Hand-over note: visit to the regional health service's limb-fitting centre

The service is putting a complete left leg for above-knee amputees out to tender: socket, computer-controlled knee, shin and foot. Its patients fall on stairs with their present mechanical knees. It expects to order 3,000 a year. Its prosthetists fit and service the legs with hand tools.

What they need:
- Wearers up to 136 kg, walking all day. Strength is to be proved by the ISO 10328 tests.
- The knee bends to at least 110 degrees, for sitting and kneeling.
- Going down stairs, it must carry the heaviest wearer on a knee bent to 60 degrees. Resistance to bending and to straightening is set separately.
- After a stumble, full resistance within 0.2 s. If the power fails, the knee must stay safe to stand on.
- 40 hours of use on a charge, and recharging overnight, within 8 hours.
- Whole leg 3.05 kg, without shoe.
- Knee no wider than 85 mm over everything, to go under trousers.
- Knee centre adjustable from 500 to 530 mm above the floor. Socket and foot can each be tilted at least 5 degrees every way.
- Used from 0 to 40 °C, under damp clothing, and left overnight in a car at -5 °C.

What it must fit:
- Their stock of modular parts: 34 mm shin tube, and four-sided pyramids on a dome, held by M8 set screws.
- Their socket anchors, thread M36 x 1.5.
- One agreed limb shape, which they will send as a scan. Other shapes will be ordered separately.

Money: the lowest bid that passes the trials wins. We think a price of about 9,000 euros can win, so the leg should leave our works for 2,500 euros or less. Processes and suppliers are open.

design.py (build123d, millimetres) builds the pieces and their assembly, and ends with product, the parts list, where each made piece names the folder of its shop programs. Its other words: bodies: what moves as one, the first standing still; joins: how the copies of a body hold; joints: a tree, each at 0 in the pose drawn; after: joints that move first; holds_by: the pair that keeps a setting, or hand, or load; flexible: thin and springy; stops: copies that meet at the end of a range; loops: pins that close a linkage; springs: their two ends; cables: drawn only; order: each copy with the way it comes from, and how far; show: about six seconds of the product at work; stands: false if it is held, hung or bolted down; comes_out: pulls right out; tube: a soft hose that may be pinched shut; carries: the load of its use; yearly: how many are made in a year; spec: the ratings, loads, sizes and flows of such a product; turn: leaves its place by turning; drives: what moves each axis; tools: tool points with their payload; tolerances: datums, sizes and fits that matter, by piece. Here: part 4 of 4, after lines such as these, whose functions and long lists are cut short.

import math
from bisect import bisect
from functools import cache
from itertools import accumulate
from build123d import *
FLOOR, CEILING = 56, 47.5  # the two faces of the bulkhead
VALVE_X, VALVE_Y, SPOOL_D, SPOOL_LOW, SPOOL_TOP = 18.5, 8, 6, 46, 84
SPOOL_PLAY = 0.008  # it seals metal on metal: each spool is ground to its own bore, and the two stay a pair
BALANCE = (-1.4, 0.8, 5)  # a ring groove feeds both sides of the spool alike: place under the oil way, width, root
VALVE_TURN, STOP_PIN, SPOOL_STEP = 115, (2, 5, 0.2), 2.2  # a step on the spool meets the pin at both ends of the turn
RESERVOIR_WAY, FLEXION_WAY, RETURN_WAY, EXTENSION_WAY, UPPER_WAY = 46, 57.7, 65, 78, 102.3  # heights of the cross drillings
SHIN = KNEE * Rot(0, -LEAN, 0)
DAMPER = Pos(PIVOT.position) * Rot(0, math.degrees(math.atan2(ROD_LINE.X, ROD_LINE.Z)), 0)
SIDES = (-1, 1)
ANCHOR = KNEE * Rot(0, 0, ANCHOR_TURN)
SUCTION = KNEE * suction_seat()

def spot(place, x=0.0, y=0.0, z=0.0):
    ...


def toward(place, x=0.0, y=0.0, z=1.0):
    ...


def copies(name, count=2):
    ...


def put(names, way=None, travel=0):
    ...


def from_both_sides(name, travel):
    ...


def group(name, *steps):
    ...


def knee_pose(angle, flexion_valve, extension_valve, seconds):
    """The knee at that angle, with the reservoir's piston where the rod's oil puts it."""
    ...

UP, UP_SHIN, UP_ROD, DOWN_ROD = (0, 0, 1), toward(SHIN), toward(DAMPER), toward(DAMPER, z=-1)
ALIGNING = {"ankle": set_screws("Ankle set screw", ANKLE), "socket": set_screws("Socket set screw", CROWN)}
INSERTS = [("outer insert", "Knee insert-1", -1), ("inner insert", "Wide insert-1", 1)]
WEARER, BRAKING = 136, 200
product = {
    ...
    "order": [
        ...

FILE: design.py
        # The motors are plugged in on the bench, and damper and electronics go down together. The plugs of the cell and the charging socket point down
        # into the main board's top edge before the cover goes on
        group("knee", put("Knee frame-1"), *(put(f"@{name}", (0, -side, 0), 8) for name, _, side in INSERTS),
              *(put(f"@pivot ring {k}", (0, side, 0), 15) for k, side in enumerate(SIDES, 1)),
              put("Tube clamp-1", toward(SHIN, z=-1), 55), put(["@electronics", "@damper"], UP_SHIN, 290), put("Bridge dowel-1", (0, 1, 0), 70),
              *from_both_sides("Pivot pin", 24), *from_both_sides("Pivot cap", 6), put("@head", UP, 60), put("Knee axle-1", (0, 1, 0), 68),
              put("Upper pin-1", (0, 1, 0), 50), put("Cell-1", (0, -1, 0), 62), put("Lead grommet-1", (0, -1, 0), 6), *from_both_sides("Axis cap", 10),
              put("@cover", UP, 30), put(copies("Cover screw"), UP, 15), put("Tube plug-1", toward(SHIN, z=-1), 15)),
        # The tube's plug goes in at the clamp's mouth, with the tube hanging on its cable; then the knee comes down on the tube
        put("@knee", UP_SHIN, 75),
        put(copies("Clamp screw"), (0, -1, 0), 25),
        group("anchor", put("Anchor-1"), put("Anchor arms-1", UP, 10)),
        group("suction valve", put(["Suction valve-1", "Suction button-1"]), put("Suction gasket-1", toward(SUCTION), 14)),
        group("socket", put("@anchor"), put("Socket frame-1", UP, 50), put("Inner socket-1", UP, 360),
              {"put": ["@suction valve"], "path": [[-15 * v for v in toward(SUCTION)], [0, 0, 340]]}, put("Suction nut-1", toward(SUCTION), 12),
              put("Socket adapter-1", (0, 0, -1), 20),
              put("Anchor screw-1", toward(ANCHOR, 0, -1, 0), 20)),
        put("@socket", UP, 25),
        *(put(copy, out, 15) for copy, _, out in ALIGNING["socket"]),
        put("Charging plug-1", UP, 8),
    ],
    # Heel strike, stance, swing, straightening, sitting down and standing up. A valve is open at 0 and shut from 101 on;
    # at 57 degrees a second the knee brakes with 7 N m at 54, 20 at 76, 41 at 85 and 108 at 91
    "show": [knee_pose(0, 88, 20, 0.4), knee_pose(18, 88, 20, 0.6), knee_pose(3, 10, 45, 0.6), knee_pose(62, 30, 5, 0.8), knee_pose(0, 88, 45, 0.8),
             knee_pose(110, 85, 10, 1.7), knee_pose(0, 0, 0, 1.2)],
    "carries": [{"on": ["Socket frame-1"], "newtons": round(WEARER * 9.81)}],
    "stands": False,
    "tolerances": {
        "Damper body": {"features": [{"at": [VALVE_X, side * VALVE_Y, RETURN_WAY], "d": SPOOL_D, "size": "H5"} for side in SIDES]},
        # The lands that seal, on both sides of each ring groove
        "Valve spool": {"features": [{"at": [0, 0, way + BALANCE[0] + side], "d": SPOOL_D - SPOOL_PLAY, "size": "h5"} for way in (FLEXION_WAY, EXTENSION_WAY) for side in SIDES]},
    },
    "spec": {
        "grams": 3050,
        "volts": 3.6, "run_hours": 40,
        "mates": [["Socket adapter-1", "M36x1.5"]],
        "loads": [{"in": "Damper body-1", "bar": BRAKING}],
        "flows": [{"of": "oil", "bar": BRAKING, "in": inlet, "out": spot(DAMPER, VALVE_X, 0, RETURN_WAY), "open": {valve: 0}, "shut": {valve: VALVE_TURN}, "bore": 2}
                  for valve, inlet in (("flexion valve", spot(DAMPER, z=FLOOR + 10)), ("extension valve", spot(DAMPER, VALVE_X, 0, UPPER_WAY)))],
    },
}
